Several clinics that buy from our catalogue have forearm amputees who climb, and they keep asking for something better than an ordinary gripper. I'd like us to make a passive climbing hook for an arm prosthesis, together with the quick-disconnect wrist that carries it and the last 30 mm of the socket. The climber sets it on a hold and hangs from it. Think 150 sets a year, at no more than $900 each to make. We have our own machine shop and printers, plus the usual outside people for casting, forging, sheet work, moulding, springs, heat treatment and coatings.

It has to carry a 100 kg climber hanging still, so call it 1 kN at the contact point, and a 15 N m twist about the forearm. Falls are outside the rating. The contact end should go into a 20 mm round pocket, the hook's opening should be at least 40 mm, and it must not skate on polished holds. Keep it within 130 mm beyond the face of the wrist. The wrist and socket end have to pass through a jacket cuff, so 65 by 80 mm at most, and the whole lot should weigh under 350 g. The hook has to screw on with the standard 1/2-20 UNF stud, because people own other devices with that thread.

The climber should be able to set the hook at least 10 degrees fore and aft, and round the forearm in steps of 45 degrees or finer. Remember that they have one hand to do it with, and the hook must never come off when they only meant to turn it. It will live in chalk, grit, sweat and rain a few evenings a week, so whatever wears against the rock should be renewable at home with simple tools.

# The design

**1. What a hanging climber does to the hook**

The pad takes 1 kN straight up. An opening of 40 mm or more puts the pad well to one side of the forearm, so the wrist sees a moment as well as a pull. With the shank upright the pad is 66 mm to one side of the pivot; leaning back 14 degrees brings it to 50 mm. I let the load rock the hook back, and design the pivot and wrist for 1 kN and 50 N m.

A C-shaped hook with its pad over the forearm's axis would spare the wrist that moment. Its shank would then stand about 64 mm to one side and still carry about 64 N m, with a second bend to make. The plain hook wins.

**2. A tilt that friction sets and a heel carries**

Friction alone can't hold the climber. The upright hook needs 66 N m. With two washer faces at a mean radius of 8.8 mm and a friction coefficient of 0.2, the clamp would be 66 / (2 × 0.2 × 0.0088) = 19 kN, or about 800 MPa in a 1/4-28 thread.

So friction only holds the angle while the climber places the hook. Under weight, the frame's heel lands on the clevis floor. Its land ends 9.7 mm behind the stud's axis, above the insert's seat; further out, it would bend the 1.8 mm flange. The pivot's play makes that rear end bear first, so the heel takes about 50 / 9.7 = 5.2 kN and the axle 6.2 kN.

The axle's 6.46 mm journal sees about 3.08 kN × 3.65 mm = 11.2 N m, or 420 MPa. Stainless 420 at 34 HRC yields near 870 MPa. The ears are 3.6 mm thick. Acetal washers 0.5 mm thick are the friction faces, and one lock nut adjusts them. One nylon screw in the front of the heel can shorten the forward tilt. A second one at the rear, 6 mm from the axis and turned out to hold the hook upright, would take 66 / 6 = 11 kN, or about 600 MPa, far more than nylon stands. So the backward tilt is fixed, and the heel always lands on metal.

**3. A flat frame, and why titanium**

The frame is one 6.35 mm plate. Under the upper shank rings it is 15.6 mm wide with rounded edges: 64 N m / 244 mm³ plus 10 MPa of pull gives about 270 MPa. That is six times what printed nylon stands, and grade 2 titanium would begin to yield. Grade 5 yields at 828 MPa. The shop's material list has only "titanium grade 2", so the stock line must order Ti-6Al-4V with a certificate.

Steel would be strong enough, but the frame's 14.8 cm³ weigh 66 g in titanium and 115 g in steel, which breaks the 350 g limit. An 8.5 mm radius runs round the inside of the elbow, where the peak of 405 MPa is under half of grade 5's yield.

**4. Grip that can be renewed**

Moulding rubber over the whole hook needs a large tool, and one worn spot scraps the frame. I stretch 14 bought size 110 O-rings over the shank and arm instead. Only the tip has a moulded pad, 11.1 by 14 mm, on an aluminium core.

The pad's load tries to turn the tip on the nose. About a point over the nose's end land, level with the screws, this is 0.86 kN × 4.7 mm + 0.52 kN × 27.4 mm = 18 N m. A land and two tenons 11 mm apart take it, with 2.5 and 1.7 kN. The two countersunk screws only stop the tip from sliding off, with 0.5 kN. A 3/32 inch key fits them.

**5. Turning without letting go**

A stud screwed into a fixed nut would loosen as the climber turns the hook. So the stud is tightened to 25 N m in an insert, which turns in the wrist. Six lugs drop into a ring of twelve notches, giving 30 degree steps. Lugs and notches are pointed at 30 degrees, so a push finds the nearest notch.

A single-stage latch would release the hook with the same press that frees it to turn. Mine has two stages:
- At 1.2 mm and about 16 N the groove is free. A spring lifts the hook 4.7 mm and the lugs clear the notches, but the latch still catches the journal's shoulder.
- At 1.5 mm the latch meets two preloaded pins and the force steps to 33 N. Letting the hook out takes 47 N.

Pushing the hook home locks it with no press at all.

**6. A wrist that takes 50 N m**

The insert's journal is 21.92 mm across and 14 mm long, in a 22 mm bore. Peak pressure is 6 × 50,000 / (22 × 14²) = 70 MPa, a quarter of the 276 MPa at which 6061-T6 yields; hard anodising is to guard it against wear. The insert is weakest at its latch groove: 50 N m / 277 mm³ = 180 MPa. The stud's 11 mm relief would see about 390 MPa even without help from its seat.

The body plate and the bronze index ring are screwed to an aluminium ring bonded into the socket. There are no cables or hoses.

**7. Making 150 a year**

- Forging or casting dies for the frame would be spread over too few hooks for the $900 aim. The frame is milled from plate, and the aluminium, bronze and latch pieces from stock.
- Adapter, insert and axle are turned, hardened to 34 HRC and ground where they bear. The latch is hardened to 34 HRC too, since annealed 420 yields near 350 MPa.
- The pad has the only mould. Its core is the insert, and shuts the cavity on a 0.3 mm land.
- The socket end differs for each wearer, so it is printed in PA12.
- The springs are coiled from stainless wire, and the friction washers are laser-cut from acetal sheet.
- Screws, nuts, pins and O-rings are bought. The tip screws must be 7 mm long, because both share one thread and their points stay only 0.6 mm apart.

**8. Assembly and service**

1. Bond the ring into the socket and set the body plate on it. Twist the lift spring into its tight recess.
2. Lay in latch, pins and springs, then screw down the index ring and the cap.
3. Mould the pad on its core. Stretch six rings onto the shank and eight onto the arm.
4. Fit the stop screw, then the tip with removable threadlocker.
5. Fix one nut to the axle with permanent threadlocker. With a dab of grease on each spigot, put a washer on each side of the frame, slide it into the clevis, insert the axle and set the friction with the other nut.
6. Put the cushion ring on the insert, tighten it on the stud and push the hook home.

For worn rubber, the user takes off the tip and changes tip or rings.

**9. Check against the brief**

- **1 kN, still:** to be tested. The nominal stresses above are about half of yield or less. Local peaks are estimated up to 600 MPa in the latch. The bond and the printed socket still need their sums.
- **15 N m twist:** to be tested. It puts 66 MPa on the flanks of six lugs, or about 130 if only three bear.
- **20 mm pocket:** met; the tip's largest diagonal there is 18.7 mm.
- **Opening:** met, 48 mm at the tightest ring.
- **Reach:** met, 115 mm leaning fully back.
- **Cuff:** met, 55 by 70 mm, latch included.
- **Mass:** to be tested. The budget is 311 g, but the pieces add up to an estimated 340 g, close to the limit, so whatever axle, frame and latch gain must come off other pieces, such as the laminating ring.
- **Angles:** met for setting, 14 degrees each way and 30 degree steps; missed for a hang from any setting but fully back, since full weight rocks the hook back to its stop. This drops the climber about 14 mm from upright and about 32 mm from fully forward, and an undamped stop at least doubles the load: about 840 MPa in the axle and 810 MPa in the frame's elbow, both near yield, and 1,200 MPa at the latch's peaks, beyond it. All three must be made stronger and the jerk measured, which may cost weight; the stud's thread is standard, so only a stronger steel can help there. To hold the set angle, the pivot needs a positive lock, with pivot and wrist sized for up to 78 N m.
- **One hand, no accidental release:** to be tested, since the latch forces leave out friction.
- **Standard stud:** met, 12.7 mm with 20 threads per inch.
- **Chalk, grit, sweat and rain:** to be tested. The cushion ring covers the bore but doesn't seal it.
- **Grip on polished holds:** to be tested.
- **Renewable wear parts:** met for the rubber's tools, since one 3/32 inch key frees the tip; stretching new rings on with one hand is to be tested. Missed for the frame's bare titanium tooth, which stands below the arm's rings and must become a replaceable piece.
- **$900:** not costed; every piece must be priced before release. Stock metal, bought rings and a single mould serve it.

Known trade-off: each tip screw engages only 0.69 of its diameter.

Still open: with stud and nut both fully tight, a thin skin in the stud's relief may yield once, so the stud needs a stronger steel, and inspection after proof loading. Life under repeated hangs is unproven; a cyclic test of hook and wrist at 1 kN, with the jerk from the forward setting in each cycle, must set when they are retired.

Open points, none of them in the model below yet; these needs are missed until the changes and tests above have settled them, and all hold up release:
- tilt lock, replaceable tooth and stronger steel for the stud
- jerk from the forward setting
- service life

design.py (build123d, millimetres) builds the pieces and their assembly, and ends with product, the parts list, where each made piece names the folder of its shop programs. Its other words: bodies: what moves as one, the first standing still; joins: how the copies of a body hold; joints: a tree, each at 0 in the pose drawn; after: joints that move first; holds_by: the pair that keeps a setting, or hand, or load; stops: copies that meet at the end of a range; followers: pushed along until they touch; springs: their two ends; order: each copy with the way it comes from, and how far; show: about six seconds of the product at work; stands: false if it is held, hung or bolted down; mounted: what a wall, door or bench holds; comes_out: pulls right out; along: threaded on before the wire is fixed; part_of: the larger machine; carries: the load of its use; yearly: how many are made in a year; spec: the ratings, loads, sizes and flows of such a product; turn: leaves its place by turning; aside: pushed off its place meanwhile; drives: what moves each axis; tools: tool points with their payload. Part 1 of 2:

FILE: design.py
"""Passive climbing hook for an arm prosthesis, on an oval quick-disconnect wrist and the end of its socket."""

from math import acos, cos, radians, sin, sqrt, tan

from build123d import *


BASE = (Align.CENTER, Align.CENTER, Align.MIN)
HANG = (Align.CENTER, Align.CENTER, Align.MAX)
BREAK = 0.3  # lead-in of bores and spigots

# Threads: major diameter, pitch
STUD_D, STUD_PITCH = 12.7, 1.27  # 1/2-20 UNF, the standard terminal-device thread
AXLE_D, AXLE_PITCH = 6.35, 25.4 / 28  # 1/4-28 UNF
STOP_D, STOP_PITCH = 4.83, 25.4 / 32  # No. 10-32 UNF
TIP_SCREW_D, TIP_SCREW_PITCH = 4.17, 25.4 / 32  # No. 8-32 UNC
KEY_AF = 2.38  # one 3/32 inch key fits the tip screws and the stop

# Frame: the pivot is the origin, the arm lies along x, the shank leans toward it
PLATE_T, PLATE_CHAMFER = 6.35, 0.3
SHANK_LEAN = 17
SHANK_FOOT_W, SHANK_TOP_W = 25.2, 17
HEEL_DROP, TOE_R = 11.8, 1.2
HEEL_R = 2.5  # ends the heel's land over the insert's seat, which carries the climber under the thin flange
SPIGOT_D, SPIGOT_H = 10, 0.35  # one on each face carries a washer into the clevis
ELBOW_START, ELBOW_END_X = 63.7, 21.5
ELBOW_INNER_R = 8.5  # between and under the rings; its 405 MPa under 1 kN are under half the yield of grade 5
ELBOW_HOLE, ELBOW_HOLE_D = (13.5, 59.8), 3.6
ARM_BOTTOM, ARM_TOP = 53.1, 69.3
RECESS_R = 5.3
TOOTH_X, TOOTH_W, TOOTH_Y = 43.8, 2.5, 48.1
NOSE_X, NOSE_END_X, NOSE_RECESS = 63.8, 76.8, 0.3
NOSE_Y, NOSE_LAND, NOSE_RELIEF_R = 57, 2.8, 8
TENON_X, TENON_TOP, TENON_L, TENON_W, TENON_H = 61.6, 60.3, 5.6, 3, 1.1
TENON_R, TENON_LEAD = 0.3, 1.7
STOP_OFFSET, STOP_TAP_DEPTH, STOP_DRILL_D, STOP_DRILL_DEPTH = 6, 7.6, 4.1, 9  # in front only: at the rear, the climber would hang on nylon

# Grip rings, AS568-110: stretched on, their 2.62 cord lies flatter, and bows off the plate's faces
SHANK_SEAT, SHANK_NECK_W, SHANK_RINGS, SHANK_CORD = 43, 15.6, 6, 2.4
ARM_SEATS, ARM_NECK_W, ARM_RINGS, ARM_CORD = (26.4, 50.9), 15, 4, 2.5
CORD_H, FACE_BOW, EDGE_BOW, CORD_SQUEEZE = 1.9, 0.7, 0.2, 0.3
SHANK_RING_RISE, ARM_RING_RISE = 0.5, 0.35  # the two rings beside the elbow ride up its curve
NECK_R, RUN_OUT_R, SHANK_RUN_OUT_R = 1.5, 1.5, 5  # the necks keep the plate's thickness, with round edges and run-outs

# Tip, in the frame's coordinates
TIP_W, TIP_EDGE = 14.6, 0.4
TIP_REAR, TIP_STEP, TIP_FRONT = 61.2, 74.3, 86
TIP_TOP, TIP_BOTTOM, TIP_SHOULDER = 69.5, 53.1, 50.8
TIP_SLOPE_X, TIP_SLOPE_Y = 73.1, 55.5
TIP_STEP_R, TIP_CORNER = 1, 0.7
TIP_SLOT_W, TIP_SLOT_X, TIP_SLOT_END = 6.4, 64, 77.9
TIP_SLOT_ANGLE, TIP_SLOT_R = 40, 1.6  # the slot's floor rises from the underside to a level seat for the nose
TIP_SCREW, TIP_HOLE_D = (67, 64), 4.3
TIP_HEAD_D, TIP_SINK_D, TIP_SINK_ANGLE = 8.3, 8.7, 82
TIP_DISH_D, TIP_DISH_DEPTH = 4.2, 0.1  # round the socket of each head
TIP_SCREW_L = 7  # both screws share one thread, points 0.6 apart; they only keep the tip from sliding off its tenons, with 0.5 kN
TENON_PLAY, TENON_GROOVE_R = 0.1, 4.2  # under and beside the tenons, in grooves whose upper walls bear on them
POST_L, POST_W, POST_T, POST_R, POST_HOLE_D, POST_HOLE_DROP = 11, 5.6, 8.5, 1.6, 3, 6.5  # keyed post inside the pad
PAD_L, PAD_INSET, PAD_R, PAD_DRAFT = 14.2, 0.3, 1, 0.5  # the inset is the land on which the mould shuts against the core
PAD_DIMPLE_D, PAD_DIMPLE_DEPTH, PAD_PANEL, PAD_PANEL_DEPTH = 3.5, 0.3, (7, 9.5), 0.1

# Wrist adapter: z = 0 is the underside of the flange
FLANGE_D, FLANGE_T = 31.3, 1.8
PIVOT_H = 15.4
DOME_D, CLEVIS_T, EAR_EDGE_R, EAR_ROOT_R = 26, 14.7, 3, 0.5  # the ears are cut from a turned dome
STUD_L, STUD_RELIEF_D, STUD_RELIEF_W, STUD_CHAMFER = 15, 11, 2, 1  # the relief has a full radius
WASHER_D, WASHER_BORE, WASHER_T = 25, SPIGOT_D + 0.2, 0.5
CLEVIS_PLAY, EAR_LEAD = 0.1, 0.5  # the frame slides in freely; the nut then springs the ears onto the washers
CLEVIS_GAP = PLATE_T + 2 * WASHER_T + CLEVIS_PLAY
EAR_TOP = PIVOT_H + sqrt(DOME_D ** 2 - CLEVIS_GAP ** 2) / 2
AXLE_L, AXLE_CHAMFER, AXLE_DOME = 31, 0.6, 0.5
PIVOT_D, PIVOT_PLAY, JOURNAL_L = 6.5, 0.04, 13.6  # the journal stands over the threads, so that they don't score the bores
AXLE_DENT_D = 2  # marks the end whose nut is fixed
NUT_AF, NUT_HEX_H, NUT_H, NUT_CROWN_D, NUT_MOUTH_D = 11.11, 5.2, 7.9, 10.6, 8
NUT_CRIMP_D, NUT_CRIMP_DEPTH = 1.4, 0.45
TILT = 14  # each way from upright
STOP_L, STOP_CHAMFER = 6.35, 0.3

# Oval wrist: z = 0 is the seam between cap and socket, the latch points along x
OVAL_W, OVAL_L, OVAL_END_R = 45, 60, 20
CAP_H, CAP_R = 8, 4
CAP_SKIRT, CAP_BORE, CAP_PLAY = 2.5, 25.6, 0.2  # the cap seats on the body plate alone
CAP_BOSS_D = 5.5  # no wider than the screw's head, so that the index ring keeps its webs; the counterbore opens toward the ring
ROOF_PLAY = 0.1  # over the index ring, so that the cap backs up the ring screws in a jerk
CAP_RIM_D, CAP_RIM_H = 27.2, 1  # narrows the gap under the cushion ring against chalk and grit
SLOT_IN, SLOT_OUT, SLOT_X, SLOT_R, TONGUE_X = 5.1, 10.6, 17.5, 1.6, 21.2
FACE_SCREW_R, FACE_SCREW_D, FACE_SCREW_L, FACE_HOLE_D, FACE_BORE_D, FACE_BORE_DEPTH = 17, 3, 12, 3.4, 6, 2.8
FACE_SCREW_ANGLES = (0, 120, 240)
LAMINATE_H, LAMINATE_INSET, LAMINATE_BORE, LAMINATE_RIM = 17, 1.8, 28, 0.7  # the rim is bevelled clear of the cap's skirt
RIB_GROOVES, RIB_PITCH, RIB_GROOVE_W, RIB_GROOVE_DEPTH = 4, 3.4, 2, 0.8
LAMINATE_TAP_DEPTH, LAMINATE_DRILL_DEPTH = 8.5, 11
LIGHTENING_D, LIGHTENING_Y = 10, 21
BODY_T, BODY_BOSS_D, BODY_BORE, BODY_LEAD, BODY_LEAD_ANGLE, DRAIN_D = 3.6, LAMINATE_BORE - 0.08, 22, 0.5, 60, 10
TRACK_DEPTH, TRACK_PLAY, TRACK_R, ISLAND_X = 2.2, 0.15, 1.6, 13
RING_SCREW_D, RING_SCREW_PITCH, RING_SCREW_L, RING_HOLE_D, RING_HEAD_D = 2.5, 0.45, 12, 2.7, 5.6
FRONT_RING_SCREW, REAR_RING_SCREW = (12.4, 14.9), (-14.8, 10.8)  # two of each clamp index ring and body plate to the laminating ring

# Index ring and lugs: both are pointed, so that a push turns the hook into the nearest notch; their straight flanks then overlap by 2.6
INDEX_BORE, INDEX_T, INDEX_EAR_R, CROWN_H = 22.1, 3, 3.2, 4.7
NOTCHES, NOTCH_W, NOTCH_END, NOTCH_R, NOTCH_FLANK = 12, 3, 12.9, 0.8, 3.7
LUGS, LUG_W, LUG_D, LUG_ROOT_AF, LUG_ROOT_R = 6, 2.8, 24.6, 19, 1.05
GABLE = 30  # slope of the points, well over the 11 degrees at which steel would stick on bronze
PILOT_D, PILOT_PLAY, PILOT_L = 4.5, 0.05, 2  # two hollow pilots centre the ring on the body plate and pass on its torque
NOTCH_TURN, LUG_RISE = 180 / NOTCHES, LUG_W / 2 * tan(radians(GABLE))

# Latch, in two stages. A 16 N press frees the land, and the hook springs up to turn, still caught by the journal's shoulder.
# At STAGE the wings meet two preloaded pins; it takes 47 N to drive them back and let the hook out. A push alone locks it.
LATCH_T, LATCH_REAR, LATCH_REAR_W, LATCH_SIDE_X, LATCH_BODY_W = 2, -14, 11, -2, 28
LATCH_SHOULDER, LATCH_ARM_X, LATCH_STEP, WING_X, WING_W = 12.4, 13, 18.4, 6.7, 2.5
LATCH_WINDOW_D, LATCH_WINDOW_SHIFT, LATCH_RAMP = 22.6, 2.6, 1.2
STAGE, LATCH_TRAVEL = 1.5, 2.6
LOOP_H, LOOP_IN, LOOP_OUT, LOOP_BAR, LOOP_FRONT = 3.1, 5.4, 10.3, 24.7, 26.4
LOOP_ARC_R, LOOP_CORNER_R, LOOP_EDGE_R = 50, 2, 1
LOOP_NOTCH_X, LOOP_NOTCH_W, LOOP_NOTCH_DEPTH = 22.8, 2.5, 1.6
SPRING_D, SPRING_WIRE, SPRING_COILS, SPRING_FREE, SPRING_L, SPRING_Y = 2.5, 0.45, 16, 14.3, 12.5, 17.8
STAGE_WIRE, STAGE_COILS, STAGE_FREE, STAGE_L, STAGE_Y, STAGE_PIN_L = 0.5, 11, 10, 8.7, 21.5, 6
SPRING_POCKET_W, SPRING_SEAT_W, SPRING_SEAT_L = 2.7, 4.4, 2.2
STAGE_PIN_X = WING_X - STAGE - STAGE_PIN_L
LATCH_Z, SPRING_Z = BODY_T - (TRACK_DEPTH + LATCH_T) / 2, BODY_T - SPRING_POCKET_W / 2

# Wrist insert: z = 0 is the face that the flange seats on. Held by its lugs, it is tightened on the stud to 25 N m.
CUSHION_BORE, CUSHION_CORD = 21, 2.5  # held between lugs and flange, no seal, to cover the cap's bore
FLANGE_GAP, CUSHION_GAP, SEAT_LIP = 2.6, 2.2, 1.2
CATCH_GROOVE_D, CATCH_GROOVE_W, CATCH_GROOVE_R = 16.4, 2.3, 0.5  # 180 MPa under 50 N m, without the stud's help
LAND_D, LIFT = 19.8, CROWN_H  # the latch bites 1.2 over the land, and rides on it while the hook is free to turn
INSERT_D, BEARING_L = BODY_BORE - 0.08, 14
TAIL_L, TAIL_ANGLE, OVERTRAVEL = 4.4, 20, 0.3  # the cone finds the bore and cams the latch aside; its end stops on the floor
INSERT_TAP_DEPTH, TAIL_BORE = 16.5, 16.5
INSERT_TOP = CAP_H + FLANGE_GAP
LAND_TOP = LATCH_Z - INSERT_TOP
LUG_BOTTOM, BEARING_TOP = LAND_TOP + CATCH_GROOVE_W, LAND_TOP - LIFT
INSERT_L = BEARING_L + TAIL_L - BEARING_TOP
TAIL_D = INSERT_D - 2 * TAIL_L * tan(radians(TAIL_ANGLE))

# Lift spring: 19 N under the locked hook, 11 N under the lifted one; its end coil is tight in a recess of the floor
LIFT_SPRING_D, LIFT_WIRE, LIFT_COILS, LIFT_FREE, LIFT_RECESS, FLOOR_T = 15, 1.2, 4, 28.5, 1.5, 1.2
LIFT_GRIP = 0.4  # the recess closes the end coil by more than coils scatter, so that the spring stays in with the hook out
LIFT_RECESS_D = LIFT_SPRING_D - LIFT_GRIP
BORE_FLOOR = INSERT_TOP - INSERT_L - OVERTRAVEL
LIFT_SEAT = BORE_FLOOR - LIFT_RECESS
LIFT_SPRING_L, BODY_BOSS_L = INSERT_TOP - INSERT_TAP_DEPTH - LIFT_SEAT, FLOOR_T - LIFT_SEAT

SOCKET_H, SOCKET_LIP_R, SOCKET_SEAM = 30, 1.5, 0.3
SOCKET_ROWS = ((0, 5), (15, 3.8), (SOCKET_H - SOCKET_SEAM, 2.2))
SOCKET_WALL, SOCKET_LEDGE, GLUE_GAP = 3, 2, 0.3
KEY_DEPTH = 0.6  # epoxy fills these grooves and those of the ring, and keys the two together

WRIST_TURN = 5
NUT_TURN = 38
PIVOT_Z = SOCKET_H + INSERT_TOP + PIVOT_H


def turned(x, y, angle):
    """A point turned counter-clockwise about the origin."""
    a = radians(angle)
    return x * cos(a) - y * sin(a), x * sin(a) + y * cos(a)


def on_shank(across, along):
    return turned(across, along, -SHANK_LEAN)


def nearest(shapes, *points):
    return [shapes.sort_by_distance(Vector(p))[0] for p in points]


def both_faces(thickness, middle=Location()):
    return [middle * Rot(angle, 0, 0) * Pos(0, 0, thickness / 2) for angle in (0, 180)]


def mirrored(half):
    return [*half, *[(x, -y) for x, y in reversed(half)]]


FACE_SCREWS = [turned(FACE_SCREW_R, 0, a) for a in FACE_SCREW_ANGLES]
RING_SCREWS = [(x, s * y) for x, y in (FRONT_RING_SCREW, REAR_RING_SCREW) for s in (-1, 1)]
PILOTS = [RING_SCREWS[0], RING_SCREWS[-1]]
LIGHTENINGS = [(0, s * LIGHTENING_Y) for s in (-1, 1)]
ARM_MIDDLE = (ARM_TOP + ARM_BOTTOM) / 2
PAD_X = (TIP_STEP + TIP_FRONT) / 2
POST_HOLE = (PAD_X - TIP_SCREW[0], TIP_SHOULDER - POST_HOLE_DROP - TIP_SCREW[1])
# Ring seats: start, direction, rings, their pitch, width of the neck
SEATS = [(on_shank(0, SHANK_SEAT), 90 - SHANK_LEAN, SHANK_RINGS, SHANK_CORD, SHANK_NECK_W),
         *(((x, ARM_MIDDLE), 0, ARM_RINGS, ARM_CORD, ARM_NECK_W) for x in ARM_SEATS)]


def seat_plane(start, angle):
    return Plane(origin=(*start, 0), x_dir=(*turned(0, 1, angle), 0), z_dir=(*turned(1, 0, angle), 0))


def oval(grow=0):
    """The wrist's outline of four arcs, long in y and grown all round."""
    end_y, gap = OVAL_L / 2 - OVAL_END_R, OVAL_W / 2 - OVAL_END_R
    side_x = (end_y ** 2 - gap ** 2) / (2 * gap)
    reach = (OVAL_END_R + grow) / (side_x + gap)
    x, y = side_x * reach, end_y * (1 + reach)
    with BuildSketch() as outline:
        with BuildLine():
            for s in (1, -1):
                ThreePointArc((s * x, -s * y), (s * (OVAL_W / 2 + grow), 0), (s * x, s * y))
                ThreePointArc((s * x, s * y), (0, s * (OVAL_L / 2 + grow)), (-s * x, s * y))
        make_face()
    return outline.sketch


def inner_corner(across, y):
    """Where a line along the shank meets a line along the arm."""
    return across / cos(radians(SHANK_LEAN)) + y * tan(radians(SHANK_LEAN)), y


def frame_outline():
    foot, top = SHANK_FOOT_W / 2, SHANK_TOP_W / 2
    floor, lean = PIVOT_H - FLANGE_T, radians(TILT)
    toe, heel = on_shank(foot, (foot * sin(lean) - floor) / cos(lean)), turned(-foot * cos(lean), -floor, -SHANK_LEAN - TILT)
    lands = [on_shank(side * (floor - HEEL_DROP * cos(lean)) / sin(lean), -HEEL_DROP) for side in (1, -1)]
    inner, tooth, recess = inner_corner(top, ARM_BOTTOM), (TOOTH_X, TOOTH_Y), (ARM_SEATS[0] + ARM_RINGS * ARM_CORD, ARM_BOTTOM)
    crest, slope = TIP_SLOPE_X - NOSE_RECESS, (TIP_TOP - TIP_SLOPE_Y) / (TIP_FRONT - TIP_SLOPE_X)
    land, chin = (NOSE_END_X - NOSE_LAND, NOSE_Y), (NOSE_X, ARM_BOTTOM)
    with BuildSketch() as outline:
        with BuildLine():
            Polyline(recess, inner, on_shank(top, SHANK_SEAT), on_shank(foot, 0), toe, *lands, heel, on_shank(-foot, 0),
                     on_shank(-top, SHANK_SEAT), on_shank(-top, ELBOW_START), (ELBOW_END_X, ARM_TOP), (crest, ARM_TOP),
                     (NOSE_END_X, ARM_TOP - (NOSE_END_X - crest) * slope), (NOSE_END_X, NOSE_Y), land)
            RadiusArc(land, chin, -NOSE_RELIEF_R)
            Polyline(chin, (ARM_SEATS[1], ARM_BOTTOM), (TOOTH_X + TOOTH_W, TOOTH_Y), tooth)
            RadiusArc(tooth, recess, -RECESS_R)
        make_face()
        for corner, radius in ((toe, TOE_R), (heel, HEEL_R), (inner, ELBOW_INNER_R)):
            fillet(nearest(outline.vertices(), corner), radius)
    return outline.sketch


def neck_paths():
    """Middle lines of the cuts that form the necks; the last runs round the inside of the elbow, where a shoulder would start a crack."""
    def beside(seat, side):
        start, angle, rings, cord, neck = seat
        return [Vector(start) + Vector(turned(k * cord, side * (neck / 2 + RUN_OUT_R), angle)) for k in (0.5, rings - 0.5)]

    def run_out(side):
        """The wide arc by which the shank's neck starts, where the moment is greatest."""
        r, angle = SHANK_RUN_OUT_R - RUN_OUT_R, acos(1 - (SHANK_TOP_W - SHANK_NECK_W) / 2 / SHANK_RUN_OUT_R)
        across, along = SHANK_NECK_W / 2 + RUN_OUT_R, SHANK_SEAT + SHANK_RUN_OUT_R * sin(angle)
        return RadiusArc(on_shank(-side * (across + r * (1 - cos(angle))), along - r * sin(angle)), on_shank(-side * across, along), -side * r)

    back, front = run_out(1), run_out(-1)
    corner = inner_corner(SHANK_NECK_W / 2 + RUN_OUT_R, ARM_MIDDLE - ARM_NECK_W / 2 - RUN_OUT_R)
    elbow = FilletPolyline(front @ 1, corner, beside(SEATS[1], -1)[1], radius=ELBOW_INNER_R - RUN_OUT_R)
    return [*(Wire.make_polygon(beside(seat, side), close=False) for seat, side in ((SEATS[1], 1), (SEATS[2], 1), (SEATS[2], -1))),
            Wire([back, Line(back @ 1, beside(SEATS[0], 1)[1])]), Wire([front, *elbow.edges()])]


def neck_cuts():
    return [Face(path.offset_2d(RUN_OUT_R)) if len(path.edges()) > 1 else SlotCenterPoint(path @ 0.5, path @ 1, 2 * RUN_OUT_R).face() for path in neck_paths()]


def tenon_outline():
    """A level upper edge that bears the tip, and a bevel at the front that leads it into its groove."""
    with BuildSketch() as tenon:
        with Locations((TENON_X, TENON_TOP)):
            Rectangle(TENON_L, TENON_W, align=(Align.MIN, Align.MAX))
        chamfer(nearest(tenon.vertices(), (TENON_X + TENON_L, TENON_TOP - TENON_W)), TENON_LEAD)
        fillet(tenon.vertices(), TENON_R)
    return tenon.sketch


def necked_plate():
    cuts = neck_cuts()
    with BuildPart() as plate:
        with BuildSketch():
            Circle(2 * NOSE_END_X)
            add(cuts, mode=Mode.SUBTRACT)
        extrude(amount=PLATE_T / 2, both=True)
        fillet([e for face in plate.faces().filter_by(Plane.XY) for wire in face.inner_wires() for e in wire.edges()], NECK_R)
    return plate.part


def make_frame():
    necks = necked_plate()
    with BuildPart() as frame:
        extrude(frame_outline(), amount=PLATE_T / 2, dir=(0, 0, 1), both=True)
        faces = frame.faces().sort_by(Axis.Z)
        chamfer(faces[0].edges() + faces[-1].edges(), PLATE_CHAMFER)
        add(necks, mode=Mode.INTERSECT)
        Cylinder(SPIGOT_D / 2, PLATE_T + 2 * SPIGOT_H)
        with Locations(*both_faces(PLATE_T + 2 * SPIGOT_H)):
            CounterSinkHole(PIVOT_D / 2, PIVOT_D / 2 + BREAK, counter_sink_angle=90)
        with Locations(*both_faces(PLATE_T, Pos(ELBOW_HOLE))):
            CounterSinkHole(ELBOW_HOLE_D / 2, ELBOW_HOLE_D / 2 + BREAK, counter_sink_angle=90)
        extrude(tenon_outline(), amount=PLATE_T / 2 + TENON_H, both=True)
        with Locations(TIP_SCREW):
            Hole(TIP_SCREW_D / 2)
        with Locations(seat_plane(on_shank(STOP_OFFSET, -HEEL_DROP), 90 - SHANK_LEAN)):
            Cylinder(STOP_D / 2, STOP_TAP_DEPTH, align=BASE, mode=Mode.SUBTRACT)
            Cylinder(STOP_DRILL_D / 2, STOP_DRILL_DEPTH, align=BASE, mode=Mode.SUBTRACT)
    return frame.part


def make_grip_ring(neck, cord):
    x, y = (neck + CORD_H) / 2 - CORD_SQUEEZE, (PLATE_T + CORD_H) / 2 - CORD_SQUEEZE
    with BuildSketch() as middle:
        with BuildLine():
            for s in (1, -1):
                ThreePointArc((s * x, -s * y), (s * (x + EDGE_BOW), 0), (s * x, s * y))
                ThreePointArc((s * x, s * y), (0, s * (y + FACE_BOW)), (-s * x, s * y))
        make_face()
        fillet(middle.vertices(), NECK_R + CORD_H / 2 + FACE_BOW)
    with BuildPart() as ring:
        with BuildSketch(Plane.YZ):
            with Locations((y + FACE_BOW, 0)):
                Ellipse(CORD_H / 2, cord / 2)
        sweep(path=middle.wire())
    return ring.part


def make_shank_ring():
    return make_grip_ring(SHANK_NECK_W, SHANK_CORD)


def make_arm_ring():
    return make_grip_ring(ARM_NECK_W, ARM_CORD)


def tip_outline():
    """Side of the tip core and its post, about the screw's axis."""
    left, right, end = PAD_X - POST_W / 2, PAD_X + POST_W / 2, TIP_SHOULDER - POST_L
    corners = [(TIP_REAR, TIP_BOTTOM), (TIP_STEP, TIP_BOTTOM), (TIP_STEP, TIP_SHOULDER), (left, TIP_SHOULDER), (left, end), (right, end),
               (right, TIP_SHOULDER), (TIP_FRONT, TIP_SHOULDER), (TIP_FRONT, TIP_SLOPE_Y), (TIP_SLOPE_X, TIP_TOP), (TIP_REAR, TIP_TOP)]
    corners = [(x - TIP_SCREW[0], y - TIP_SCREW[1]) for x, y in corners]
    with BuildSketch() as outline:
        Polygon(*corners, align=None)
        fillet(nearest(outline.vertices(), corners[1]), TIP_STEP_R)
        fillet(nearest(outline.vertices(), corners[3], corners[6]), POST_R)
        chamfer(nearest(outline.vertices(), corners[0], corners[-1]), TIP_CORNER)
    return outline.sketch


def nose_seat():
    """Plan of the pocket that is sunk from the top of the tip, down to the seat of the nose."""
    with BuildSketch() as seat:
        with Locations((TIP_SLOT_END - TIP_SCREW[0], 0)):
            RectangleRounded(TIP_SLOT_END - TIP_SLOT_X, TIP_SLOT_W, TIP_SLOT_R, align=(Align.MAX, Align.CENTER))
    return seat.sketch


def tenon_grooves():
    """Plan of the grooves in both cheeks: open to the rear, and running out in the cutter's arc beyond the tenons."""
    with BuildSketch() as grooves:
        with Locations((TENON_X + TENON_L + TENON_GROOVE_R - TIP_SCREW[0], 0)):
            RectangleRounded(TIP_FRONT - TIP_REAR, PLATE_T + 2 * (TENON_H + TENON_PLAY), TENON_GROOVE_R, align=(Align.MAX, Align.CENTER))
    return grooves.sketch


def make_tip_core():
    shoulder = TIP_SHOULDER - TIP_SCREW[1]
    with BuildPart() as core:
        extrude(tip_outline(), amount=TIP_W / 2, both=True)
        with Locations(*both_faces(POST_T, Pos(0, shoulder - POST_L))):
            Box(TIP_FRONT, 2 * POST_L, TIP_W, align=BASE, mode=Mode.SUBTRACT)
        faces = core.faces().sort_by(Axis.Z)
        chamfer((faces[0].edges() + faces[-1].edges()).filter_by(lambda e: e.center().Y > shoulder + TIP_EDGE), TIP_EDGE)
        with Locations(*both_faces(TIP_W)):
            CounterSinkHole(TIP_HOLE_D / 2, TIP_SINK_D / 2, counter_sink_angle=TIP_SINK_ANGLE)
        with BuildSketch():
            with Locations((TIP_SLOT_X - TIP_SCREW[0], TIP_BOTTOM - TIP_SCREW[1])):
                Rectangle(TIP_FRONT, TIP_TOP, rotation=TIP_SLOT_ANGLE, align=(Align.CENTER, Align.MIN))
        extrude(amount=TIP_SLOT_W / 2, both=True, mode=Mode.SUBTRACT)
        extrude(Plane.XZ.offset(TIP_SCREW[1] - NOSE_Y) * nose_seat(), amount=TIP_TOP - NOSE_Y, dir=(0, 1, 0), mode=Mode.SUBTRACT)
        extrude(Plane.XZ.offset(TIP_SCREW[1] - TENON_TOP) * tenon_grooves(), amount=TENON_W + TENON_PLAY, dir=(0, -1, 0), mode=Mode.SUBTRACT)
        with Locations(POST_HOLE):
            Hole(POST_HOLE_D / 2)
    return core.part


def core_in_pad():
    """The tip core in the pad's coordinates: z = 0 is the shoulder that the pad is moulded against."""
    return Location((TIP_SCREW[0] - PAD_X, 0, TIP_SCREW[1] - TIP_SHOULDER), (90, 0, 0)) * make_tip_core()


def pad_block():
    with BuildPart() as block:
        with BuildSketch():
            RectangleRounded(TIP_FRONT - TIP_STEP - 2 * PAD_INSET, TIP_W - 2 * PAD_INSET, PAD_R)
        extrude(amount=-PAD_L, taper=PAD_DRAFT)
        with BuildSketch(Plane.XY.offset(-PAD_L)):
            RectangleRounded(*PAD_PANEL, PAD_R)
        extrude(amount=PAD_PANEL_DEPTH, mode=Mode.SUBTRACT)
        with Locations((0, 0, PAD_PANEL_DEPTH - PAD_L)):
            Cone(PAD_DIMPLE_D / 2, PAD_DIMPLE_D / 4, PAD_DIMPLE_DEPTH, align=BASE, mode=Mode.SUBTRACT)
    return block.part


def make_pad():
    block, core = pad_block(), core_in_pad()
    with BuildPart() as pad:
        add(block)
        add(core, mode=Mode.SUBTRACT)
    return pad.part


def clevis_outline():
    """Plan of both ears: two flats whose rounded edges run out just beyond the dome."""
    with BuildSketch() as outline:
        Circle(DOME_D / 2 + 0.1)
        Rectangle(FLANGE_D, CLEVIS_T, mode=Mode.INTERSECT)
        fillet(outline.vertices().filter_by(lambda v: abs(v.Y) > 1), EAR_EDGE_R)
    return outline.sketch


def make_wrist_adapter():
    r, dome, stud, relief = FLANGE_D / 2, DOME_D / 2, STUD_D / 2, STUD_RELIEF_D / 2
    with BuildPart() as adapter:
        with BuildSketch(Plane.XZ):
            with BuildLine():
                Polyline((0, PIVOT_H + dome), (0, FLANGE_T), (dome, FLANGE_T), (dome, PIVOT_H))
                RadiusArc((dome, PIVOT_H), (0, PIVOT_H + dome), -dome)
            make_face()
        revolve(axis=Axis.Z)
        extrude(clevis_outline(), amount=PIVOT_H + DOME_D, mode=Mode.INTERSECT)
        with BuildSketch(Plane.XZ):
            Polygon((0, -STUD_L), (stud - STUD_CHAMFER, -STUD_L), (stud, STUD_CHAMFER - STUD_L), (stud, 0),
                    (r - BREAK, 0), (r, BREAK), (r, FLANGE_T - BREAK), (r - BREAK, FLANGE_T), (0, FLANGE_T), align=None)
            with Locations((relief, 0)):
                SlotOverall(FLANGE_D, STUD_RELIEF_W, align=(Align.MIN, Align.MAX), mode=Mode.SUBTRACT)
        revolve(axis=Axis.Z)
        fillet(adapter.faces().filter_by(Plane.XY).sort_by(Axis.Z)[-1].inner_wires()[0].edges(), EAR_ROOT_R)
        with Locations((0, 0, FLANGE_T)):
            Box(FLANGE_D, CLEVIS_GAP, PIVOT_H + DOME_D, align=BASE, mode=Mode.SUBTRACT)
        with BuildSketch(Plane.YZ):
            with Locations((0, EAR_TOP - EAR_LEAD - CLEVIS_GAP / 2)):
                Rectangle(dome, dome, rotation=45, align=Align.MIN)
        extrude(amount=dome, both=True, mode=Mode.SUBTRACT)
        with Locations(*both_faces(CLEVIS_T, Plane.XZ * Pos(0, PIVOT_H))):
            CounterSinkHole(PIVOT_D / 2, PIVOT_D / 2 + BREAK, counter_sink_angle=90)
    return adapter.part


def make_axle():
    r, end = AXLE_D / 2, AXLE_L / 2
    with BuildPart() as axle:
        with BuildSketch(Plane.XZ):
            with BuildLine():
                Polyline((0, end + AXLE_DOME), (0, AXLE_DENT_D / 2 - end), (AXLE_DENT_D / 2, -end), (r - AXLE_CHAMFER, -end),
                         (r, AXLE_CHAMFER - end), (r, end - AXLE_CHAMFER), (r - AXLE_CHAMFER, end))
                TangentArc((0, end + AXLE_DOME), (r - AXLE_CHAMFER, end), tangent=(1, 0))
            make_face()
        revolve(axis=Axis.Z)
        Cylinder((PIVOT_D - PIVOT_PLAY) / 2, JOURNAL_L)
    return axle.part


def make_spacer_washer():
    with BuildPart() as washer:
        Cylinder(WASHER_D / 2, WASHER_T, align=BASE)
        Hole(WASHER_BORE / 2)
    return washer.part


def make_lock_nut():
    flat, corner, crown, mouth, bore = NUT_AF / 2, NUT_AF / sqrt(3), NUT_CROWN_D / 2, NUT_MOUTH_D / 2, AXLE_D / 2
    cone = (corner - flat + 0.2) * tan(radians(30))
    with BuildPart() as nut:
        with BuildSketch(Plane.XZ) as section:
            Polygon((bore, 0), (flat - 0.1, 0), (corner + 0.1, cone), (corner + 0.1, NUT_HEX_H - cone), (crown, NUT_HEX_H), (crown, NUT_H),
                    (mouth, NUT_H), (mouth, NUT_H - 0.5), (bore, NUT_H - 0.5), align=None)
            fillet(nearest(section.vertices(), (crown, NUT_H)), 1.1)
        revolve(axis=Axis.Z)
        with BuildSketch():
            RegularPolygon(corner, 6)
        extrude(amount=NUT_H, mode=Mode.INTERSECT)
        with Locations((0, 0, NUT_H)), PolarLocations((mouth + crown) / 2, 6):
            Cone(NUT_CRIMP_D / 4, NUT_CRIMP_D / 2, NUT_CRIMP_DEPTH, align=HANG, mode=Mode.SUBTRACT)
    return nut.part


def make_screw(section, socket_af, socket_depth):
    """A screw from its half section, which starts at the middle of its top, with a hexagon socket and its lead-in."""
    top, mouth = section[0][1], 0.6 * socket_af
    with BuildPart() as screw:
        with BuildSketch(Plane.XZ):
            Polygon(*section, align=None)
        revolve(axis=Axis.Z)
        with BuildSketch(Plane.XY.offset(top)):
            RegularPolygon(socket_af / 2, 6, major_radius=False)
        extrude(amount=-socket_depth, mode=Mode.SUBTRACT)
        with Locations((0, 0, top)):
            Cone(mouth / 2, mouth, mouth / 2, align=HANG, mode=Mode.SUBTRACT)
    return screw.part


def screw_point(d, length):
    return (d / 2, 0.1 * d - length), (0.4 * d, -length), (0, -length)


def make_tip_screw():
    slope = 2 * tan(radians(TIP_SINK_ANGLE / 2))
    rim, neck = (TIP_SINK_D - TIP_HEAD_D) / slope, (TIP_SINK_D - TIP_SCREW_D) / slope
    dish = (0, -TIP_DISH_DEPTH), (TIP_DISH_D / 2 - TIP_DISH_DEPTH, -TIP_DISH_DEPTH), (TIP_DISH_D / 2, 0)
    return make_screw([*dish, (TIP_HEAD_D / 2, 0), (TIP_HEAD_D / 2, -rim), (TIP_SCREW_D / 2, -neck), *screw_point(TIP_SCREW_D, TIP_SCREW_L)], KEY_AF, 1.6)


def make_stop_screw():
    return make_screw([(0, 0), (STOP_D / 2 - STOP_CHAMFER, 0), (STOP_D / 2, -STOP_CHAMFER), *screw_point(STOP_D, STOP_L)], KEY_AF, 2.5)


def make_face_screw():
    return make_screw([(0, 3), (2.5, 3), (2.75, 2.7), (2.75, 0), (FACE_SCREW_D / 2, 0), *screw_point(FACE_SCREW_D, FACE_SCREW_L)], 2.5, 1.6)


def make_ring_screw():
    neck = (RING_HEAD_D - RING_SCREW_D) / 2
    return make_screw([(0, 0), (RING_HEAD_D / 2, 0), (RING_SCREW_D / 2, -neck), *screw_point(RING_SCREW_D, RING_SCREW_L)], 1.5, 1.1)


def make_cushion_ring():
    with BuildPart() as ring:
        Torus((CUSHION_BORE + CUSHION_CORD) / 2, CUSHION_CORD / 2)
    return ring.part


def lug_outline():
    """A lug from the side, x along the insert's axis, with the lip of the flange's seat."""
    half, lip = LUG_W / 2, -SEAT_LIP
    with BuildSketch() as lug:
        Polygon((LUG_BOTTOM, 0), *mirrored([(LUG_BOTTOM + LUG_RISE, -half), (lip, -half), (lip, -LUG_D / 2), (0, -LUG_D / 2)]), align=None)
        fillet(nearest(lug.vertices(), (lip, half), (lip, -half)), LUG_ROOT_R)
    return lug.sketch


def make_wrist_insert():
    r, tail, neck, lug = INSERT_D / 2, TAIL_D / 2, CUSHION_BORE / 2, LUG_D / 2
    roots = (CATCH_GROOVE_D / 2, LUG_BOTTOM), (CATCH_GROOVE_D / 2, LAND_TOP)
    with BuildPart() as insert:
        with BuildSketch(Plane.XZ) as section:
            Polygon((0, 0), (0, -INSERT_L), (tail, -INSERT_L), (r, TAIL_L - INSERT_L), (r, BEARING_TOP), (LAND_D / 2, BEARING_TOP), (LAND_D / 2, LAND_TOP),
                    roots[1], roots[0], (lug, LUG_BOTTOM), (lug, -CUSHION_GAP), (neck, -CUSHION_GAP), (neck, 0), align=None)
            fillet(nearest(section.vertices(), *roots), CATCH_GROOVE_R)
            chamfer(nearest(section.vertices(), (tail, -INSERT_L), (lug, -CUSHION_GAP), (neck, 0)), BREAK)
        revolve(axis=Axis.Z)
        for k in range(LUGS):
            x, y = turned(1, 0, k * 360 / LUGS)
            with BuildSketch(Plane((x * LUG_ROOT_AF / 2, y * LUG_ROOT_AF / 2, 0), x_dir=(0, 0, 1), z_dir=(x, y, 0))):
                Rectangle(CATCH_GROOVE_R - LUG_BOTTOM, LUG_ROOT_AF, align=(Align.MAX, Align.CENTER))
                add(lug_outline(), mode=Mode.SUBTRACT)
            extrude(amount=lug, mode=Mode.SUBTRACT)
        CounterSinkHole(STUD_D / 2, STUD_D / 2 + BREAK, counter_sink_angle=90)
        with Locations(Location((0, 0, -INSERT_L), (180, 0, 0))):
            CounterSinkHole(TAIL_BORE / 2, TAIL_BORE / 2 + BREAK, INSERT_L - INSERT_TAP_DEPTH, counter_sink_angle=90)
    return insert.part


def index_outline(grow=0):
    """A plate round the four ring screws, with a bay for each boss of the cap."""
    with BuildSketch() as outline:
        Polygon(*mirrored([FRONT_RING_SCREW, REAR_RING_SCREW]), align=None)
        offset(amount=INDEX_EAR_R + grow)
        rounded = outline.vertices()
        with Locations(*FACE_SCREWS):
            Circle(CAP_BOSS_D / 2 + CAP_PLAY - grow, mode=Mode.SUBTRACT)
        fillet([v for v in outline.vertices() if all(v.distance_to(w) > BREAK for w in rounded)], TRACK_R)
    return outline.sketch


def make_index_ring():
    half, run = NOTCH_W / 2, (CROWN_H - NOTCH_FLANK) / tan(radians(GABLE))
    with BuildPart() as ring:
        extrude(index_outline(), amount=INDEX_T)
        Cylinder(LUG_D / 2, CROWN_H, align=BASE)
        with Locations(*PILOTS):
            Cylinder((PILOT_D - PILOT_PLAY) / 2, PILOT_L, align=HANG)
        chamfer(ring.edges().group_by(Axis.Z)[0], BREAK)
        Hole(INDEX_BORE / 2)
        with BuildSketch():
            with PolarLocations(NOTCH_END - NOTCH_W, NOTCHES, NOTCH_TURN):
                RectangleRounded(2 * NOTCH_W, NOTCH_W, NOTCH_R)
        extrude(amount=INDEX_T, mode=Mode.SUBTRACT)
        for k in range(NOTCHES // 2):
            with BuildSketch(Plane.XZ.rotated((0, 0, NOTCH_TURN + k * 360 / NOTCHES))):
                Polygon((half, INDEX_T), (half, NOTCH_FLANK), (half + run, CROWN_H), (-half - run, CROWN_H), (-half, NOTCH_FLANK), (-half, INDEX_T), align=None)
            extrude(amount=LUG_D, both=True, mode=Mode.SUBTRACT)
        with Locations(*[(x, y, INDEX_T) for x, y in RING_SCREWS]):
            CounterSinkHole(RING_HOLE_D / 2, RING_HEAD_D / 2, counter_sink_angle=90)
    return ring.part


def latch_side(back=0, play=0):
    """Corners of one side of the latch, from its rear to its arm; with its travel and play, those of its track."""
    half, behind = LATCH_BODY_W / 2 + play, WING_X - back - play
    return [(LATCH_REAR - back, LATCH_REAR_W / 2 + play), (LATCH_SIDE_X - back, half), (behind, half), (behind, STAGE_Y + play),
            (WING_X + WING_W, STAGE_Y + play), (WING_X + WING_W, LATCH_SHOULDER + play), (LATCH_ARM_X + play, LOOP_OUT + play)]


def latch_outline():
    side, corner = latch_side(), (LOOP_FRONT - LOOP_ARC_R + sqrt(LOOP_ARC_R ** 2 - LOOP_OUT ** 2), LOOP_OUT)
    with BuildSketch() as outline:
        with BuildLine():
            Polyline(*mirrored([corner, *side[::-1]]))
            ThreePointArc(mirrored([corner])[1], (LOOP_FRONT, 0), corner)
        make_face()
        fillet(nearest(outline.vertices(), *mirrored([corner])), LOOP_CORNER_R)
        fillet(nearest(outline.vertices(), *mirrored(side[:3] + side[4:])), TRACK_R)
    return outline.sketch


def latch_window():
    with BuildSketch() as window:
        with Locations((LATCH_WINDOW_SHIFT, 0)):
            Circle(LATCH_WINDOW_D / 2)
        RectangleRounded(LOOP_BAR, 2 * LOOP_IN, TRACK_R, align=(Align.MIN, Align.CENTER))
    return window.sketch


def make_latch():
    with BuildPart() as latch:
        extrude(latch_outline(), amount=LOOP_H, dir=(0, 0, 1))
        extrude(latch_window(), amount=LOOP_H, mode=Mode.SUBTRACT)
        with Locations((LATCH_STEP, 0, LATCH_T)):
            Box(OVAL_W, OVAL_L, LOOP_H, align=(Align.MAX, Align.CENTER, Align.MIN), mode=Mode.SUBTRACT)
        with Locations((LATCH_WINDOW_SHIFT, 0, LATCH_T)):
            Cone(LATCH_WINDOW_D / 2, LATCH_WINDOW_D / 2 + LATCH_RAMP, LATCH_RAMP, align=HANG, mode=Mode.SUBTRACT)
        with Locations((LOOP_NOTCH_X, 0)):
            Box(LOOP_NOTCH_W, OVAL_W, LOOP_NOTCH_DEPTH, align=BASE, mode=Mode.SUBTRACT)
        with BuildSketch(Plane.XZ):
            with Locations((LOOP_FRONT - LOOP_EDGE_R, LOOP_H - LOOP_EDGE_R)):
                Rectangle(2 * LOOP_EDGE_R, 2 * LOOP_EDGE_R, align=Align.MIN)
                Circle(LOOP_EDGE_R, mode=Mode.SUBTRACT)
        revolve(axis=Axis((LOOP_FRONT - LOOP_ARC_R, 0, 0), (0, 0, 1)), mode=Mode.SUBTRACT)
    return latch.part


def make_spring(d, wire, length):
    with BuildPart() as spring:
        Cylinder(d / 2, length, align=BASE)
        Hole(d / 2 - wire)
    return spring.part


def make_latch_spring():
    return make_spring(SPRING_D, SPRING_WIRE, SPRING_L)


def make_stage_spring():
    return make_spring(SPRING_D, STAGE_WIRE, STAGE_L)


def make_lift_spring():
    return make_spring(LIFT_SPRING_D, LIFT_WIRE, LIFT_SPRING_L)


def make_stage_pin():
    with BuildPart() as pin:
        Cylinder(SPRING_D / 2, STAGE_PIN_L, align=BASE)
        chamfer(pin.edges().filter_by(GeomType.CIRCLE), SPRING_D / 10)
    return pin.part


def latch_track():
    """The latch's track, open to the front round the island of a face screw; the wings stop the latch on its way out."""
    side = latch_side(LATCH_TRAVEL, TRACK_PLAY)
    with BuildSketch() as track:
        Polygon(*mirrored([(OVAL_L / 2, LOOP_OUT + TRACK_PLAY), *side[::-1]]), align=None)
        fillet(nearest(track.vertices(), *mirrored(side)), TRACK_R)
        with Locations((ISLAND_X, 0)):
            RectangleRounded(OVAL_W, 2 * (LOOP_IN - TRACK_PLAY), TRACK_R, align=(Align.MIN, Align.CENTER), mode=Mode.SUBTRACT)
    return track.sketch


def spring_pockets():
    """Cross slots give the springs flat seats, and each stage pin a flat stop beside the tip of its wing."""
    seat, stage_seat, stop, half = WING_X - SPRING_L, STAGE_PIN_X - STAGE_L, STAGE_PIN_X + STAGE_PIN_L, SPRING_SEAT_L / 2
    with BuildSketch() as pockets:
        for x, end, y in ((seat, WING_X + half, SPRING_Y), (stage_seat, stop, STAGE_Y)):
            with Locations(*mirrored([(x, y)])):
                Rectangle(end - x, SPRING_POCKET_W, align=(Align.MIN, Align.CENTER))
        fillet(pockets.vertices().group_by(Axis.X)[-1], half)
        for x, y in ((seat + half, SPRING_Y), (stage_seat + half, STAGE_Y), (stop - half, SPRING_Y)):
            with Locations(*mirrored([(x, (y + STAGE_Y) / 2)])):
                SlotOverall(STAGE_Y - y + SPRING_SEAT_W, SPRING_SEAT_L, rotation=90)
    return pockets.sketch


def make_body_plate():
    with BuildPart() as plate:
        extrude(oval(-CAP_SKIRT - CAP_PLAY / 2), amount=BODY_T)
        Cylinder(BODY_BOSS_D / 2, BODY_BOSS_L, align=HANG)
        chamfer(plate.edges().sort_by(Axis.Z)[0], BREAK)
        extrude(Plane.XY.offset(BODY_T) * latch_track(), amount=TRACK_DEPTH, dir=(0, 0, -1), mode=Mode.SUBTRACT)
        extrude(Plane.XY.offset(BODY_T) * spring_pockets(), amount=SPRING_POCKET_W, dir=(0, 0, -1), mode=Mode.SUBTRACT)
        with Locations((0, 0, BODY_T - TRACK_DEPTH)):
            CounterSinkHole(BODY_BORE / 2, BODY_BORE / 2 + BODY_LEAD, BODY_T - TRACK_DEPTH - BORE_FLOOR, counter_sink_angle=BODY_LEAD_ANGLE)
        with Locations((0, 0, BORE_FLOOR)):
            CounterBoreHole(DRAIN_D / 2, LIFT_RECESS_D / 2, LIFT_RECESS)
        with Locations(*FACE_SCREWS):
            Hole(FACE_HOLE_D / 2)
        with Locations(*RING_SCREWS):
            Hole(RING_HOLE_D / 2)
        with Locations(*[(x, y, BODY_T) for x, y in PILOTS]):
            CounterSinkHole(PILOT_D / 2, (PILOT_D + BREAK) / 2, counter_sink_angle=90)
    return plate.part


def cap_pocket():
    """Room for the index ring and the latch's loop."""
    with BuildSketch() as pocket:
        add(index_outline(CAP_PLAY))
        with Locations(*mirrored([(INDEX_BORE / 4, (SLOT_IN + SLOT_OUT) / 2)])):
            Rectangle(OVAL_W / 2, SLOT_OUT - SLOT_IN, align=(Align.MIN, Align.CENTER))
    return pocket.sketch


def cap_slots():
    with BuildSketch() as slots:
        with Locations(*mirrored([(SLOT_X, (SLOT_IN + SLOT_OUT) / 2)])):
            RectangleRounded(OVAL_W / 4, SLOT_OUT - SLOT_IN, SLOT_R, align=(Align.MIN, Align.CENTER))
        with Locations((TONGUE_X, 0)):
            Rectangle(SLOT_X + OVAL_W / 4 - TONGUE_X, SLOT_IN + SLOT_OUT, align=(Align.MIN, Align.CENTER))
    return slots.sketch


def make_face_cap():
    with BuildPart() as cap:
        extrude(oval(), amount=CAP_H)
        fillet(cap.edges().group_by(Axis.Z)[-1], CAP_R)
        Cylinder(CAP_RIM_D / 2, CAP_H + CAP_RIM_H, align=BASE)
        extrude(oval(-CAP_SKIRT), amount=BODY_T, mode=Mode.SUBTRACT)
        chamfer(cap.faces().sort_by(Axis.Z)[0].inner_wires()[0].edges(), BREAK)
        extrude(cap_pocket(), amount=BODY_T + INDEX_T + ROOF_PLAY, mode=Mode.SUBTRACT)
        extrude(cap_slots(), amount=CAP_H, mode=Mode.SUBTRACT)
        with Locations((0, 0, CAP_H + CAP_RIM_H)):
            CounterSinkHole(CAP_BORE / 2, CAP_BORE / 2 + BREAK, counter_sink_angle=90)
        with Locations(*[(x, y, CAP_H) for x, y in FACE_SCREWS]):
            CounterBoreHole(FACE_HOLE_D / 2, FACE_BORE_D / 2, FACE_BORE_DEPTH)
    return cap.part


def make_laminating_ring():
    with BuildPart() as ring:
        extrude(oval(-LAMINATE_INSET), amount=-LAMINATE_H)
        for k in range(1, RIB_GROOVES + 1):
            with BuildSketch(Plane.XY.offset(-k * RIB_PITCH)):
                add(oval())
                add(oval(-LAMINATE_INSET - RIB_GROOVE_DEPTH), mode=Mode.SUBTRACT)
            extrude(amount=RIB_GROOVE_W / 2, both=True, mode=Mode.SUBTRACT)
        chamfer(ring.edges().group_by(Axis.Z)[0], BREAK)
        chamfer(ring.edges().group_by(Axis.Z)[-1], LAMINATE_RIM)
        CounterSinkHole(LAMINATE_BORE / 2, LAMINATE_BORE / 2 + BREAK, counter_sink_angle=90)
        for places, d, pitch in ((FACE_SCREWS, FACE_SCREW_D, 0.5), (RING_SCREWS, RING_SCREW_D, RING_SCREW_PITCH)):
            with Locations(*places):
                CounterBoreHole((d - pitch) / 2, d / 2, LAMINATE_TAP_DEPTH, LAMINATE_DRILL_DEPTH)
        with Locations(*LIGHTENINGS):
            Hole(LIGHTENING_D / 2)
    return ring.part

def make_socket():
    seat, floor = GLUE_GAP - LAMINATE_INSET, SOCKET_H - LAMINATE_H
    with BuildPart() as socket:
        loft([Plane.XY.offset(z) * oval(grow) for z, grow in SOCKET_ROWS])
        fillet(socket.edges().group_by(Axis.Z)[-1], SOCKET_LIP_R)
        extrude(Plane.XY.offset(floor) * oval(seat), amount=LAMINATE_H, mode=Mode.SUBTRACT)
        for k in range(1, RIB_GROOVES + 1):
            extrude(Plane.XY.offset(SOCKET_H - k * RIB_PITCH) * oval(seat + KEY_DEPTH), amount=RIB_GROOVE_W / 2, both=True, mode=Mode.SUBTRACT)
        room = ((0, SOCKET_ROWS[0][1] - SOCKET_WALL), (floor - 3 * SOCKET_LEDGE, SOCKET_ROWS[1][1] - SOCKET_WALL + 0.7),
                (floor - SOCKET_LEDGE, seat - SOCKET_LEDGE), (floor, seat - SOCKET_LEDGE))
        loft([Plane.XY.offset(z) * oval(grow) for z, grow in room], ruled=True, mode=Mode.SUBTRACT)
    return socket.part


# Places
WRIST = Location((0, 0, SOCKET_H), (0, 0, WRIST_TURN))
PIVOT = Pos(0, 0, PIVOT_Z) * Rot(90, 0, 0)
FRAME = PIVOT * Rot(0, 0, SHANK_LEAN + TILT)
TIP = FRAME * Pos(*TIP_SCREW)
PAD = FRAME * Pos(PAD_X, TIP_SHOULDER) * Rot(-90, 0, 0)
LATCH_SPRINGS, STAGE_SPRINGS, STAGE_PINS = ([WRIST * Location((x, s * y, SPRING_Z), (0, 90, 0)) for s in (-1, 1)]
                                            for x, y in ((WING_X - SPRING_L, SPRING_Y), (STAGE_PIN_X - STAGE_L, STAGE_Y), (STAGE_PIN_X, STAGE_Y)))
LIFT_SPRING = WRIST * Pos(0, 0, LIFT_SEAT)
RING_PLACES = [[FRAME * seat_plane(start, angle).location * Pos(-rises.get(k, 0), 0, (k + 0.5) * cord) for k in range(rings)]
               for (start, angle, rings, cord, _), rises in zip(SEATS, ({SHANK_RINGS - 1: SHANK_RING_RISE}, {0: ARM_RING_RISE}, {}))]
STOP_PLACE = FRAME * seat_plane(on_shank(STOP_OFFSET, -HEEL_DROP), -90 - SHANK_LEAN).location

if __name__ == "__main__":
    shank_ring, arm_ring, nut, washer = make_shank_ring(), make_arm_ring(), make_lock_nut(), make_spacer_washer()
    tip_screw, face_screw, ring_screw = make_tip_screw(), make_face_screw(), make_ring_screw()
    latch_spring, stage_spring, stage_pin = make_latch_spring(), make_stage_spring(), make_stage_pin()
    assembly = Compound(children=[
        Rot(0, 0, WRIST_TURN) * make_socket(),  # Socket-1
        WRIST * make_laminating_ring(),  # Laminating ring-1
        WRIST * make_body_plate(),  # Body plate-1
        LIFT_SPRING * make_lift_spring(),  # Lift spring-1
        WRIST * Pos(0, 0, LATCH_Z) * make_latch(),  # Latch-1
        *[place * latch_spring for place in LATCH_SPRINGS],  # Latch spring
        *[place * stage_spring for place in STAGE_SPRINGS],  # Stage spring
        *[place * stage_pin for place in STAGE_PINS],  # Stage pin
        WRIST * Pos(0, 0, BODY_T) * make_index_ring(),  # Index ring-1
        *[WRIST * Pos(x, y, BODY_T + INDEX_T) * ring_screw for x, y in RING_SCREWS],  # Ring screw
        WRIST * make_face_cap(),  # Face cap-1
        *[WRIST * Pos(x, y, CAP_H - FACE_BORE_DEPTH) * face_screw for x, y in FACE_SCREWS],  # Face screw
        WRIST * Location((0, 0, INSERT_TOP), (0, 0, NOTCH_TURN)) * make_wrist_insert(),  # Wrist insert-1
        WRIST * Pos(0, 0, INSERT_TOP - CUSHION_GAP / 2) * make_cushion_ring(),  # Cushion ring-1
        Pos(0, 0, PIVOT_Z - PIVOT_H) * make_wrist_adapter(),  # Wrist adapter-1
        PIVOT * make_axle(),  # Axle-1
        *[place * washer for place in both_faces(PLATE_T, PIVOT)],  # Spacer washer
        *[place * Rot(0, 0, NUT_TURN) * nut for place in both_faces(CLEVIS_T, PIVOT)],  # Lock nut
        FRAME * make_frame(),  # Frame-1
        STOP_PLACE * make_stop_screw(),  # Stop screw-1
        *[place * shank_ring for place in RING_PLACES[0]],  # Shank ring
        *[place * arm_ring for place in RING_PLACES[1] + RING_PLACES[2]],  # Arm ring
        TIP * make_tip_core(),  # Tip core-1
        PAD * make_pad(),  # Pad-1
        *[place * tip_screw for place in both_faces(TIP_W, TIP)],  # Tip screw
    ])


def copies(name, count):
    return [f"{name}-{k}" for k in range(1, count + 1)]


def point(place, *local):
    return list((place * Pos(*local)).position)


def way(place, *local):
    return list((place * Pos(*local)).position - place.position)


def thread(male, d, pitch, start, end):
    return {"male": male, "d": d, "pitch": pitch, "from": list(start), "to": list(end)}


def put(names, direction, travel):
    return {"put": names, "from": list(direction), "travel": travel}


def sprung(copy, place, length, body):
    return {"copy": copy, "from": ["wrist", point(place, 0, 0, 0)], "to": [body, point(place, 0, 0, length)]}


UP, DOWN, FRONT, BACK = (0, 0, 1), (0, 0, -1), (0, -1, 0), (0, 1, 0)
GRIP_RINGS = copies("Shank ring", SHANK_RINGS) + copies("Arm ring", 2 * ARM_RINGS)
GRIP_RING = {"bought": "O-ring AS568-110, nitrile 70, as stretched on", "material": "rubber NBR", "finish": "black rubber", "grams": 0.25}
PAD_END = point(PAD, 0, 0, -PAD_L)
CLIMBER_KG = 100
FRAME_STOCK = "Ti-6Al-4V, grade 5 to ASTM B265, with certificate of 828 MPa yield; no grade 2"
INDEX_STOCK = "phosphor bronze CuSn8, hard, 400 MPa yield or more"
INWARD, PIN_BODIES = way(WRIST, -1, 0, 0), ["near pin", "far pin"]
ON_LAND = LAND_D / 2 - (LATCH_WINDOW_D / 2 - LATCH_WINDOW_SHIFT)

product = {
    "name": "Climbing hook for an arm prosthesis, on its wrist",
    "yearly": 150,
    "pieces": {
        "Socket": {"folder": "socket", "material": "PA12", "finish": "#d9a578 paint"},
        "Laminating ring": {"folder": "laminating_ring", "material": "aluminium 6061-T6", "finish": "aluminium"},
        "Body plate": {"folder": "body_plate", "material": "aluminium 6061-T6", "finish": "aluminium"},
        "Latch": {"folder": "latch", "material": "stainless steel 420", "finish": "stainless steel"},
        "Latch spring": {"folder": "latch_spring", "material": "stainless steel 304", "finish": "stainless steel"},
        "Stage spring": {"folder": "stage_spring", "material": "stainless steel 304", "finish": "stainless steel"},
        "Stage pin": {"bought": f"ISO2338 {SPRING_D}x{STAGE_PIN_L}", "finish": "stainless steel"},
        "Lift spring": {"folder": "lift_spring", "material": "stainless steel 304", "finish": "stainless steel"},
        "Index ring": {"folder": "index_ring", "material": "phosphor bronze", "stock": INDEX_STOCK, "finish": "bronze"},
        "Ring screw": {"bought": f"ISO10642 M{RING_SCREW_D}x{RING_SCREW_L}", "finish": "stainless steel"},  # class A4-80
        "Face cap": {"folder": "face_cap", "material": "aluminium 6061-T6", "finish": "#1d2129 paint"},
        "Face screw": {"bought": f"ISO4762 M{FACE_SCREW_D}x{FACE_SCREW_L}", "finish": "stainless steel"},  # class A4-80
        "Wrist insert": {"folder": "wrist_insert", "material": "stainless steel 420", "finish": "stainless steel",
                         "threads": [thread(False, STUD_D, STUD_PITCH, (0, 0, 0), (0, 0, -INSERT_TAP_DEPTH))]},
        "Cushion ring": {"bought": f"ORING {CUSHION_BORE}x{CUSHION_CORD}", "material": "rubber NBR", "finish": "black rubber"},
        "Wrist adapter": {"folder": "wrist_adapter", "material": "stainless steel 420", "finish": "stainless steel",
                          "threads": [thread(True, STUD_D, STUD_PITCH, (0, 0, -STUD_RELIEF_W), (0, 0, -STUD_L))]},
        "Axle": {"folder": "axle", "material": "stainless steel 420", "finish": "stainless steel",
                 "threads": [thread(True, AXLE_D, AXLE_PITCH, (0, 0, s * JOURNAL_L / 2), (0, 0, s * AXLE_L / 2)) for s in (-1, 1)]},
        "Spacer washer": {"folder": "spacer_washer", "material": "acetal (POM)", "finish": "white plastic"},
        "Lock nut": {"bought": "nylon-insert lock nut 1/4-28 UNF, stainless", "material": "stainless steel 304", "finish": "stainless steel", "grams": 3.6,
                     "threads": [thread(False, AXLE_D, AXLE_PITCH, (0, 0, 0), (0, 0, NUT_H - 0.5))]},
        # The frame is titanium grade 5, which "stock" orders; "material" is the shop's only name for titanium
        "Frame": {"folder": "frame", "material": "titanium grade 2", "stock": FRAME_STOCK, "finish": "titanium"},
        "Stop screw": {"bought": "nylon socket set screw No. 10-32 x 1/4", "material": "PA6", "finish": "white plastic", "grams": 0.15,
                       "threads": [thread(True, STOP_D, STOP_PITCH, (0, 0, 0), (0, 0, -STOP_L))]},
        "Shank ring": GRIP_RING,
        "Arm ring": GRIP_RING,
        "Tip core": {"folder": "tip_core", "material": "aluminium 7075-T6", "finish": "aluminium"},
        "Pad": {"folder": "pad", "material": "TPU", "finish": "black rubber"},
        "Tip screw": {"bought": f"countersunk socket screw No. 8-32, stainless class 80, supplied {TIP_SCREW_L} long", "material": "stainless steel 316",
                      "finish": "stainless steel", "grams": 1, "threads": [thread(True, TIP_SCREW_D, TIP_SCREW_PITCH, (0, 0, -2.7), (0, 0, -TIP_SCREW_L))]},
    },
    "bodies": {
        "wrist": ["Socket-1"],
        "latch": ["Latch-1"],
        **{body: [pin] for body, pin in zip(PIN_BODIES, copies("Stage pin", 2))},
        "adapter": ["Wrist adapter-1", "Wrist insert-1", "Cushion ring-1", "Axle-1", *copies("Lock nut", 2), *copies("Spacer washer", 2)],
        "hook": ["Frame-1", "Tip core-1", "Pad-1", *copies("Tip screw", 2), "Stop screw-1", *GRIP_RINGS],
    },
    "joins": [["Laminating ring-1", "Socket-1", "glue"], ["Pad-1", "Tip core-1", "overmould"], ["Lift spring-1", "Body plate-1", "press"],
              ["Lock nut-2", "Axle-1", "glue"]],  # permanent threadlocker; the stud and the steel screws take the removable grade
    "joints": [
        {"name": "latch", "type": "slide", "on": "wrist", "moves": "latch", "at": point(WRIST, LOOP_FRONT, 0, SPRING_Z), "axis": INWARD, "range": [0, LATCH_TRAVEL]},
        *[{"name": body, "type": "slide", "on": "wrist", "moves": body, "at": point(place, 0, 0, 0), "axis": INWARD, "range": [0, LATCH_TRAVEL - STAGE]}
          for body, place in zip(PIN_BODIES, STAGE_PINS)],
        {"name": "roll", "type": "turn-slide", "on": "wrist", "moves": "adapter", "at": point(WRIST, 0, 0, 0), "axis": UP,
         "range": {"slide": [0, INSERT_L - FLANGE_GAP], "turn": [-180, 180]}, "after": {"latch": LATCH_TRAVEL, "roll.slide": LIFT}, "comes_out": True,
         "holds_by": ["Wrist insert-1", "Latch-1"]},  # the lift spring presses the insert against the latch; pushed home, the lugs lock it in twelve places
        {"name": "tilt", "type": "hinge", "on": "adapter", "moves": "hook", "at": [0, 0, PIVOT_Z], "axis": BACK, "range": [0, 2 * TILT],
         "holds_by": ["Spacer washer-1", "Frame-1"]},  # Lock nut-1 sets up to 19 N m; under the climber the hook rocks back onto its heel
    ],
